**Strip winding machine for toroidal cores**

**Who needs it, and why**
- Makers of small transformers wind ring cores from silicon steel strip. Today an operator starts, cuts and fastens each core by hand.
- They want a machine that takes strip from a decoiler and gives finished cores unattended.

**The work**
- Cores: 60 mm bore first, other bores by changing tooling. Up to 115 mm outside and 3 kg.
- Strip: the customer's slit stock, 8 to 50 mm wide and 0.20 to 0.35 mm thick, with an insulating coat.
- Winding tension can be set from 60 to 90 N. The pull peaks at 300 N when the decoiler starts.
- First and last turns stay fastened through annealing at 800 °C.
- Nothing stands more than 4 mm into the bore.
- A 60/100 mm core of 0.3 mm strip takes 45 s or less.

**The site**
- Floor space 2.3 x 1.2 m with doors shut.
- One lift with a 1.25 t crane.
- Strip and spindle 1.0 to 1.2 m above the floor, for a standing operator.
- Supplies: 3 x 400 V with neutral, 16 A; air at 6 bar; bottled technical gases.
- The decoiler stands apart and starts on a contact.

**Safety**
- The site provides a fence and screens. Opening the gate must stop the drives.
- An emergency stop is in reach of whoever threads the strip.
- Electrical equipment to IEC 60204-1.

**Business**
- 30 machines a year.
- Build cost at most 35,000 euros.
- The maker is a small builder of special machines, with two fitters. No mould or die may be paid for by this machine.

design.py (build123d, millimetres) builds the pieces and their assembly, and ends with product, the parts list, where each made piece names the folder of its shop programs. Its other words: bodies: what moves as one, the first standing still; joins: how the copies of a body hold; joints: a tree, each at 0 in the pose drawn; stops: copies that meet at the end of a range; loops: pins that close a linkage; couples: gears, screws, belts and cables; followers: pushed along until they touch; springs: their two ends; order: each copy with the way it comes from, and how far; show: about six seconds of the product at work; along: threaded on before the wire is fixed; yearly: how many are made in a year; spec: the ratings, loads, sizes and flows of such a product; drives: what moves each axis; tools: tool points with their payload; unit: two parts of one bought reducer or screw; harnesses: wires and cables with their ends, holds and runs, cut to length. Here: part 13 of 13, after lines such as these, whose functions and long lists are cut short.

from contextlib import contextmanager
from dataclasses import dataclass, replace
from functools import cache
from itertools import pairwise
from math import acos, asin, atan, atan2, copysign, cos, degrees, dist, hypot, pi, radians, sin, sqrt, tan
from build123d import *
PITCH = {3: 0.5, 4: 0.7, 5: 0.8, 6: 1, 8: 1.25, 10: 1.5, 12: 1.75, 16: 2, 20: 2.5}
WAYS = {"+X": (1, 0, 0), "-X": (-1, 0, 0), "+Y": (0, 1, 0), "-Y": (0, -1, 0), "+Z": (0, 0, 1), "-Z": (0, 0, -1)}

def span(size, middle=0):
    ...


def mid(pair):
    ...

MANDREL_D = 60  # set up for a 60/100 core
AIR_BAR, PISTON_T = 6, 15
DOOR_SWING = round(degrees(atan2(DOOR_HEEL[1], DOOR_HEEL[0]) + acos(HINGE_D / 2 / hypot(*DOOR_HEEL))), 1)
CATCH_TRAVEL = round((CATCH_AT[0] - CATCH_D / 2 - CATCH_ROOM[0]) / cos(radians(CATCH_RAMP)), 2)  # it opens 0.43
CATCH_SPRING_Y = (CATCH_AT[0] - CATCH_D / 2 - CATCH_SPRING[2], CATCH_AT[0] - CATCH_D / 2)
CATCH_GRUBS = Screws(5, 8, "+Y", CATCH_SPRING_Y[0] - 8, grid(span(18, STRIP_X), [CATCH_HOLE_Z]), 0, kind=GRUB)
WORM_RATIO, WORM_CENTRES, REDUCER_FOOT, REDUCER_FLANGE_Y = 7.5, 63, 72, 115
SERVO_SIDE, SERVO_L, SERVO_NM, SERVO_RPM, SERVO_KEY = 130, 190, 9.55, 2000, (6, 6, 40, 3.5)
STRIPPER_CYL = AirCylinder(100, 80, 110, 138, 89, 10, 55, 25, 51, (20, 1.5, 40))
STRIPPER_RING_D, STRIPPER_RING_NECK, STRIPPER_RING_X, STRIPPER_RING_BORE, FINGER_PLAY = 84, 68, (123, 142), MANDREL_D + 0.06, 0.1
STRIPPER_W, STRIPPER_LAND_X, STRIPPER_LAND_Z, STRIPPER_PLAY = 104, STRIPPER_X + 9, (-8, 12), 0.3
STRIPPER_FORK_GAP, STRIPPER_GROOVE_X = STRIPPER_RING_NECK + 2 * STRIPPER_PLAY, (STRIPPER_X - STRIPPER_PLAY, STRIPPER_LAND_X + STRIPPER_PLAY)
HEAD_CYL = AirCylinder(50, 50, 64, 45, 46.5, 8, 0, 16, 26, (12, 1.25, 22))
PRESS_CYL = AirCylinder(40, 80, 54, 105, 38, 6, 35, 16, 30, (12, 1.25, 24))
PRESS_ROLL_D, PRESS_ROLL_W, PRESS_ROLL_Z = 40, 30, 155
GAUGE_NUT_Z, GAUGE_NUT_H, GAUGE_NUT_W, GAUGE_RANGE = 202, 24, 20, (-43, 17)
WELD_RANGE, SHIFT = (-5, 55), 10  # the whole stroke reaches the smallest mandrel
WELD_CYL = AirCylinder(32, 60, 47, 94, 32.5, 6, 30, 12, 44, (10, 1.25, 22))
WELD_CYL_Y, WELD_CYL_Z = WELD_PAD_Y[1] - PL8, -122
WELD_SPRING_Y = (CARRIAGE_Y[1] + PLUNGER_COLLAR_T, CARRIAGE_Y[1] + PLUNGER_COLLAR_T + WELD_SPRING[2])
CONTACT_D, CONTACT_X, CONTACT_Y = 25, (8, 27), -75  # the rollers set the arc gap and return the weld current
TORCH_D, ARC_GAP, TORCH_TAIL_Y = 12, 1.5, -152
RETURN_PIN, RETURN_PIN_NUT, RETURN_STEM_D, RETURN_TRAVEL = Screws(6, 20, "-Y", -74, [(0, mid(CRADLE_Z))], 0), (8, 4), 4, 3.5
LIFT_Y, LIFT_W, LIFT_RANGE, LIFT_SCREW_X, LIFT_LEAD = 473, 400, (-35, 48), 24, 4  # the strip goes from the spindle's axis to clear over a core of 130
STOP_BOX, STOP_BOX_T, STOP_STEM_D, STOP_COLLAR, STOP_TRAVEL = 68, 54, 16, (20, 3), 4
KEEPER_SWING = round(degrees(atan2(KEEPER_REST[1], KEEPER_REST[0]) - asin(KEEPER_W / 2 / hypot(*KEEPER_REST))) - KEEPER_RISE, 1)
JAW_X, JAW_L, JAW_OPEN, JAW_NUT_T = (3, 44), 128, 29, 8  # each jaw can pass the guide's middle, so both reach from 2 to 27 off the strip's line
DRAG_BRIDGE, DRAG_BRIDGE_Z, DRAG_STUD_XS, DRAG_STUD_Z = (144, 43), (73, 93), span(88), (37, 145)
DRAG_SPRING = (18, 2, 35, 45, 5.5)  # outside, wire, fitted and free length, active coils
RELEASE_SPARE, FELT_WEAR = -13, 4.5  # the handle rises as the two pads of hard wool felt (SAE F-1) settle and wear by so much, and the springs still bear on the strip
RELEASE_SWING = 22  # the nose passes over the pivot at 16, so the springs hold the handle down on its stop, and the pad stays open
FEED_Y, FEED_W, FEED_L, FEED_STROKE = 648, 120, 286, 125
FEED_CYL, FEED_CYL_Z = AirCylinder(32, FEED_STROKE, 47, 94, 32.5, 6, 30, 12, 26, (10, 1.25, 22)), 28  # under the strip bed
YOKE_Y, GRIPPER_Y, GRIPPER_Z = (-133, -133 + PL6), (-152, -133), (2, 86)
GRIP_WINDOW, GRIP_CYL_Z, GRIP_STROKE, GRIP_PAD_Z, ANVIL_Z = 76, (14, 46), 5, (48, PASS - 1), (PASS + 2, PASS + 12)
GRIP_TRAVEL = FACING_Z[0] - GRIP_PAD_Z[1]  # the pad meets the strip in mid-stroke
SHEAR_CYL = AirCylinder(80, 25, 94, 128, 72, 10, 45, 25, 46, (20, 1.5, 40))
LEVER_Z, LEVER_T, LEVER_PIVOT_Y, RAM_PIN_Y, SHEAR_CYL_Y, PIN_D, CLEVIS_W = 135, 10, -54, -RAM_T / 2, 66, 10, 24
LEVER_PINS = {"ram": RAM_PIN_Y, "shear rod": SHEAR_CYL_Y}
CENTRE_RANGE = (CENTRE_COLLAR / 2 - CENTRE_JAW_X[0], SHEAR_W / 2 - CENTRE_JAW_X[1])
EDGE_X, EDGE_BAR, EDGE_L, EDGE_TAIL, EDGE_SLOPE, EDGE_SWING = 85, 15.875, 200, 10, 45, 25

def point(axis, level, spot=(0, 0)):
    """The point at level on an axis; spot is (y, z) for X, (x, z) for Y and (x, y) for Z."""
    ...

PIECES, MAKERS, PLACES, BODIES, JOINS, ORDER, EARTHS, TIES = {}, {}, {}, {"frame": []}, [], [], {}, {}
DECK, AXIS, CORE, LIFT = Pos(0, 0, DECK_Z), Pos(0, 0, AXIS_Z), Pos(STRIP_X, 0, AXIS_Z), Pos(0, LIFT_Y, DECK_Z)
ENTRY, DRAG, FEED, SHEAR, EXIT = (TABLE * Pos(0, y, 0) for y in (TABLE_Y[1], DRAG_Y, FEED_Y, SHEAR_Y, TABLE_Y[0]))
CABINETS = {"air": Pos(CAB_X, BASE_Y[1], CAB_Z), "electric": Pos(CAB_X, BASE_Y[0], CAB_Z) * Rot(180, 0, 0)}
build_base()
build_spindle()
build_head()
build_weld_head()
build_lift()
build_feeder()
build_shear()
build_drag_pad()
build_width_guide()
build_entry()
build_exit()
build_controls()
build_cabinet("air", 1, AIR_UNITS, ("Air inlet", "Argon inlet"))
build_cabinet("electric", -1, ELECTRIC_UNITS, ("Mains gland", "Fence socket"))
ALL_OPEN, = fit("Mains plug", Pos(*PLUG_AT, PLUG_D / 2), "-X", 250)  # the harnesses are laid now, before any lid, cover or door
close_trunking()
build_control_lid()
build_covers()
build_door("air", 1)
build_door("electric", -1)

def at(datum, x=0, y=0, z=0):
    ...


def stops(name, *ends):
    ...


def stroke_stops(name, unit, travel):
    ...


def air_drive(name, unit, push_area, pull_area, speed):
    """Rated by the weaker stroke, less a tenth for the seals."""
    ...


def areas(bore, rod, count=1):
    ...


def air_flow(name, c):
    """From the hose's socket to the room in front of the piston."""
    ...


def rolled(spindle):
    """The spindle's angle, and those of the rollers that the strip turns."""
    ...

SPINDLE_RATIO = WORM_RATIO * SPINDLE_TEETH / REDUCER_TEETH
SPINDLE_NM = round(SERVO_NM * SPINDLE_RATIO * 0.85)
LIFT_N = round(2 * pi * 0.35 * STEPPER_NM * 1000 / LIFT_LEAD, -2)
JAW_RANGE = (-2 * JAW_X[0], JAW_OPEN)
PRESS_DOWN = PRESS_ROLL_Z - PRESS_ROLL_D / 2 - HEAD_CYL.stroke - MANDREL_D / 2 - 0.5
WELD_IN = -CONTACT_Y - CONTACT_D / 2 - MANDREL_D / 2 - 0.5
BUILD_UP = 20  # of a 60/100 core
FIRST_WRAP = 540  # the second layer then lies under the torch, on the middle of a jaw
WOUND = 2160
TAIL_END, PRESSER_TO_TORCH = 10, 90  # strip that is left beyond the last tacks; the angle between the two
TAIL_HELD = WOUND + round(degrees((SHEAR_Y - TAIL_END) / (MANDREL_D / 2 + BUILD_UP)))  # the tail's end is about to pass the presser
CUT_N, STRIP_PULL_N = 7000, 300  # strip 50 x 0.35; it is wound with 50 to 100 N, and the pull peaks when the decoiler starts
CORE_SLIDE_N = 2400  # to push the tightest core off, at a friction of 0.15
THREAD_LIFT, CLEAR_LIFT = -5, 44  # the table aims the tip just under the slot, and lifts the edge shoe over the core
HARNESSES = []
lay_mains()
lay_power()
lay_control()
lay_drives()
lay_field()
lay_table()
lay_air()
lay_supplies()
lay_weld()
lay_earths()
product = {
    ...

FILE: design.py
    "stops": [
        *stops("strip catch", *[(value, BODIES["strip catch"][0], "Mandrel-1") for value in (0, CATCH_TRAVEL)]),
        *stroke_stops("stripper", "Stripper", (0, STRIPPER_CYL.stroke)),
        *stroke_stops("head", "Head", (0, HEAD_CYL.stroke)),
        *stroke_stops("presser", "Presser", (0, PRESS_CYL.stroke)),
        *stroke_stops("weld approach", "Approach", WELD_RANGE),
        *stops("weld slide", (-WELD_CYL.stroke, "Spring cup-1", "Weld plunger-1"), (0, "Weld carriage-1", "Weld plunger-1")),
        *stroke_stops("weld shift", "Shift", span(2 * SHIFT)),
        *stops("return pin", *[(value, "Return shoe-1", "Return pin-1") for value in (0, RETURN_TRAVEL)]),
        *stroke_stops("shear", "Shear", (0, SHEAR_CYL.stroke)),
        *stops("grip", (0, "Grip piston-1", "Grip cylinder-1"), (GRIP_TRAVEL, "Gripper pad-1", "Grip facing-1")),
        *stops("feed", (-FEED_STROKE, "Feed piston-1", "Feed cylinder-1"), (0, "Gripper frame-1", "Feed buffer-1")),
        *stops("table lift", (LIFT_RANGE[0], "Lift nut-1", "Lift buffer-1"), (LIFT_RANGE[1], "Rail block-5", "Rail stop-1")),
        *stops("gauge arm", *[(value, "Gauge nut-1", "Gauge column-1") for value in GAUGE_RANGE]),
        *stops("front centre jaw", (CENTRE_RANGE[0], "Front centre jaw-1", "Centre screw-1"), (CENTRE_RANGE[1], "Front centre jaw-1", "Front shear side-1")),
        *stops("rear centre jaw", (CENTRE_RANGE[0], "Rear centre jaw-1", "Centre screw-1"), (CENTRE_RANGE[1], "Rear centre jaw-1", "Rear shear side-1")),
        *stops("front jaw", (JAW_RANGE[0], "Width jaw-1", "Width jaw-2"), (JAW_OPEN, "Width nut-1", "Front width screw-1")),
        *stops("rear jaw", (JAW_RANGE[0], "Width jaw-2", "Width jaw-1"), (JAW_OPEN, "Width nut-2", "Rear width screw-1")),
        *stops("release", *[(value, "Release lever-1", "Hardened pin 6x32-3") for value in (RELEASE_SPARE, RELEASE_SWING)]),
        *stops("keeper", (0, "Keeper arm-1", "Entry cheek-1"), (KEEPER_SWING, "Keeper arm-1", "Entry plate-1")),
        *stops("edge arm", (0, "Rest screw-2", "Rest post-1"), (EDGE_SWING, "Edge arm-1", "Edge post-1")),
        *stops("table stop", *[(value, "Stop button-1", "Emergency stop-1") for value in (0, STOP_TRAVEL)]),
        *stops("desk stop", *[(value, "Desk mushroom-1", "Desk stop-1") for value in (0, STOP_TRAVEL)]),
        *[stop for k, name in enumerate(CABINETS, 1) for stop in stops(f"{name} door", (0, f"Door seal-{k}", f"Cabinet rim-{k}"), (DOOR_SWING, f"Cabinet door-{k}", f"Hinge leaf-{2 * k}"))],
        *[stop for k, name in enumerate(CABINETS, 1) for stop in stops(f"{name} lock", *[(value, f"Lock insert-{k}", f"Lock body-{k}") for value in (0, 90)])],
    ],
    "loops": [*[{"between": [f"{name} block", name], "at": at(SHEAR, 0, y, LEVER_Z), "axis": WAYS["+X"]} for name, y in LEVER_PINS.items()],
              {"between": ["stripper", "stripper ring"], "type": "slot", "along": WAYS["+Z"], "at": at(AXIS, mid(STRIPPER_GROOVE_X)), "axis": WAYS["+X"]}],
    "couples": [
        {"follows": "layshaft", "drive": "spindle", "between": ["Reducer pulley-1", "Spindle pulley-1"], "belt": "Belt-1"},
        {"follows": "servo rotor", "drive": "layshaft", "ratio": WORM_RATIO, "between": ["Reducer worm-1", "Reducer output-1"], "unit": True},
        {"follows": "lift screw", "drive": "table lift", "ratio": 360 / LIFT_LEAD, "between": ["Lift screw-1", "Lift nut-1"], "unit": True},
        {"follows": "gauge arm", "drive": "gauge wheel", "ratio": PITCH[10] / 360, "between": ["Gauge nut-1", "Gauge screw-1"]},
        {"follows": "front jaw", "drive": "front knob", "ratio": PITCH[16] / 360, "between": ["Width nut-1", "Front width screw-1"]},
        {"follows": "rear jaw", "drive": "rear knob", "ratio": PITCH[16] / 360, "between": ["Width nut-2", "Rear width screw-1"]},
        {"follows": "front centre jaw", "drive": "centre knobs", "ratio": PITCH[10] / 360, "between": ["Front centre jaw-1", "Centre screw-1"]},
        {"follows": "rear centre jaw", "drive": "centre knobs", "ratio": PITCH[10] / 360, "between": ["Rear centre jaw-1", "Centre screw-1"], "left": True},
    ],
    "followers": [{"joint": "drag pad", "between": ["Drag bridge-1", "Release lever-1"], "toward": -1},
                  {"joint": "weld slide", "between": ["Contact roller-1", "Mandrel-1"], "toward": 1},
                  {"joint": "return pin", "between": ["Return shoe-1", "Mandrel-1"], "toward": -1}],
    "springs": [{"copy": "Weld spring-1", "from": ["approach rod", at(CORE, 0, WELD_SPRING_Y[0], WELD_CYL_Z)], "to": ["weld carriage", at(CORE, 0, WELD_SPRING_Y[1], WELD_CYL_Z)]},
                *[{"copy": f"Catch spring-{k}", **{end: [body, at(AXIS, *point("Y", y, spot))] for end, body, y in zip(("from", "to"), ("spindle", "strip catch"), CATCH_SPRING_Y)}}
                  for k, spot in enumerate(CATCH_GRUBS.spots, 1)],
                *[{"copy": f"Drag spring-{k}", "from": ["drag pad", at(DRAG, x, 0, DRAG_BRIDGE_Z[1])], "to": ["table", at(DRAG, x, 0, DRAG_BRIDGE_Z[1] + DRAG_SPRING[2])]} for k, x in enumerate(DRAG_STUD_XS, 1)]],
    "drives": [
        {"joint": "spindle", "by": ["Servo case-1", "Servo shaft-1"], "rated": SPINDLE_NM, "peak": 2 * SPINDLE_NM, "speed": 6 * SERVO_RPM / SPINDLE_RATIO, "brake": False},
        {"joint": "table lift", "by": ["Stepper case-1", "Stepper shaft-1"], "rated": LIFT_N, "peak": 1.4 * LIFT_N, "speed": 20, "brake": False},  # the screw locks itself
        air_drive("feed", "Feed", *areas(FEED_CYL.bore, FEED_CYL.rod), 300),
        air_drive("grip", "Grip", 460, 380, 50),
        air_drive("weld shift", "Shift", *areas(25, 10), 100),
        *[air_drive(name, unit, *areas(c.bore, c.rod), 150) for name, unit, c in (("shear", "Shear", SHEAR_CYL), ("head", "Head", HEAD_CYL), ("presser", "Presser", PRESS_CYL),
                                                                                  ("weld approach", "Approach", WELD_CYL), ("stripper", "Stripper", STRIPPER_CYL))],
    ],
    "tools": [{"on": "Mandrel-1", "at": at(CORE), "payload_kg": 5},
              {"on": "Gripper pad-1", "at": at(FEED, 0, mid(GRIPPER_Y), GRIP_PAD_Z[1]), "payload_kg": 0.3},
              {"on": "Presser fork-1", "at": at(CORE, z=PRESS_ROLL_Z - PRESS_ROLL_D / 2), "payload_kg": 0},
              {"on": "Torch-1", "at": at(CORE, y=CONTACT_Y + CONTACT_D / 2 - ARC_GAP), "payload_kg": 0}],
    # Supplies. 3 x 400 V + N + PE, 16 A, from the shop: Mains plug, Mains gland, Main switch, Mains filter, three Breakers. 24 V from the Power supply.
    # Air, 6 bar: Air inlet, Air service unit, Valve manifold, a Solenoid valve for each cylinder; three Air regulators set the presser's force, and limit the weld head's and that of the stripper's return.
    # Argon, 6 l/min from the bottle's flow regulator: Argon inlet, Argon valve, Weld supply, Torch.
    # After power-up the servo homes on Proximity switch 1, and counts the slot's place from there. Proximity switches 2 and 3 (NC) stop the lift before its stops, and it homes on the lower one.
    # The weld's current and time are set and read on the Touch panel: the Controller times the trigger, and gives and takes 0 to 10 V. The Fence socket takes the gate of the site's fence, and starts the decoiler.
    "harnesses": [harness.form() for harness in HARNESSES],
    "order": ORDER,
    # One cycle: feed, press, first turn and a half, tack, wind, cut, tack, roll the tail down, tack its end, clear, strip.
    "show": [
        {"move": {"feed": -FEED_STROKE, "table lift": THREAD_LIFT}, "seconds": 0.5},
        {"move": {"grip": GRIP_TRAVEL}, "seconds": 0.15},
        {"move": {"feed": 0, "head": HEAD_CYL.stroke}, "seconds": 0.6},
        {"move": {"grip": 0, "presser": PRESS_DOWN, "weld shift": -SHIFT}, "seconds": 0.4},
        {"move": {**rolled(FIRST_WRAP), "table lift": 0}, "seconds": 0.6},
        {"move": {"weld approach": WELD_RANGE[1]}, "seconds": 0.3},
        {"move": {"weld approach": WELD_RANGE[0]}, "seconds": 0.3},
        {"move": {**rolled(WOUND), "presser": PRESS_DOWN - BUILD_UP, "table lift": BUILD_UP}, "seconds": 1.5, "steady": True},
        {"move": {"shear": SHEAR_CYL.stroke}, "seconds": 0.3},
        {"move": {**rolled(TAIL_HELD), "shear": 0}, "seconds": 0.4},
        {"move": {"weld approach": WELD_IN - BUILD_UP}, "seconds": 0.15},
        {"move": rolled(TAIL_HELD + PRESSER_TO_TORCH), "seconds": 0.3},
        {"move": {"weld approach": 0}, "seconds": 0.15},
        {"move": {"weld shift": SHIFT}, "seconds": 0.2},
        {"move": {"weld approach": WELD_IN - BUILD_UP}, "seconds": 0.15},
        {"move": {"head": 0, "presser": 0, "weld approach": 0, "weld shift": 0, "table lift": CLEAR_LIFT}, "seconds": 0.7},
        {"move": {"stripper": STRIPPER_CYL.stroke}, "seconds": 0.5},
        {"move": {"stripper": 0, "table lift": 0}, "seconds": 0.7},
    ],
    "spec": {
        "size": [1038, 2090, None],
        "grams": 950000,
        "volts": 400,
        "watts": 5000,
        "mates": [["Spindle-1", "Weldon 20 holder"], ["Mandrel-1", "Weldon 20 shank"], ["Shear crown-1", "ISO mounting 80"], ["Presser angle-1", "ISO mounting 40"],
                  ["Weld hanger-1", "ISO mounting 32"], ["Lift lantern-1", "NEMA 34 mount"], ["Lift slide-1", "square block 20 table"], ["Weld guide-1", "bush seat LM20"],
                  ["Control lid-1", "22 hole"], ["Reducer case-1", "servo 130 input"]],
        "work": [{"drive": "shear", "by": "fluid", "out": "ram", "travel": 8, "newtons": CUT_N, "rated": round(0.1 * AIR_BAR * areas(SHEAR_CYL.bore, 0)[0])},
                 {"drive": "stripper", "by": "fluid", "out": "stripper", "travel": STRIPPER_CYL.stroke, "newtons": CORE_SLIDE_N, "rated": round(0.1 * AIR_BAR * areas(STRIPPER_CYL.bore, 0)[0])},
                 {"drive": "table lift", "by": "motor", "out": "table lift", "travel": LIFT_RANGE[1] - LIFT_RANGE[0], "newtons": STRIP_PULL_N, "rated": LIFT_N}],
        "flows": [air_flow(name, c) for name, c in (("Stripper", STRIPPER_CYL), ("Head", HEAD_CYL), ("Presser", PRESS_CYL), ("Approach", WELD_CYL), ("Shear", SHEAR_CYL))],
        "loads": [{"on": "Mandrel-1", "newtons": STRIP_PULL_N, "way": WAYS["+Y"], "at": at(CORE, z=MANDREL_D / 2)},
                  {"on": "Mandrel-1", "newtons": round(0.1 * AIR_BAR * areas(PRESS_CYL.bore, 0)[0]), "way": WAYS["-Z"], "at": at(CORE, z=MANDREL_D / 2)},
                  *[{"on": "Stripper plate-1", "newtons": CORE_SLIDE_N / 2, "way": WAYS["-X"], "at": at(AXIS, STRIPPER_LAND_X, y)} for y in span(mid((STRIPPER_FORK_GAP, STRIPPER_RING_D)))],
                  {"on": "Stripper ring-1", "newtons": CORE_SLIDE_N, "way": WAYS["-X"], "at": at(AXIS, STRIPPER_RING_X[1], 0, -MANDREL_D / 2 - 5)},
                  {"joint": "spindle", "newton_metres": SPINDLE_NM}],
    },
}
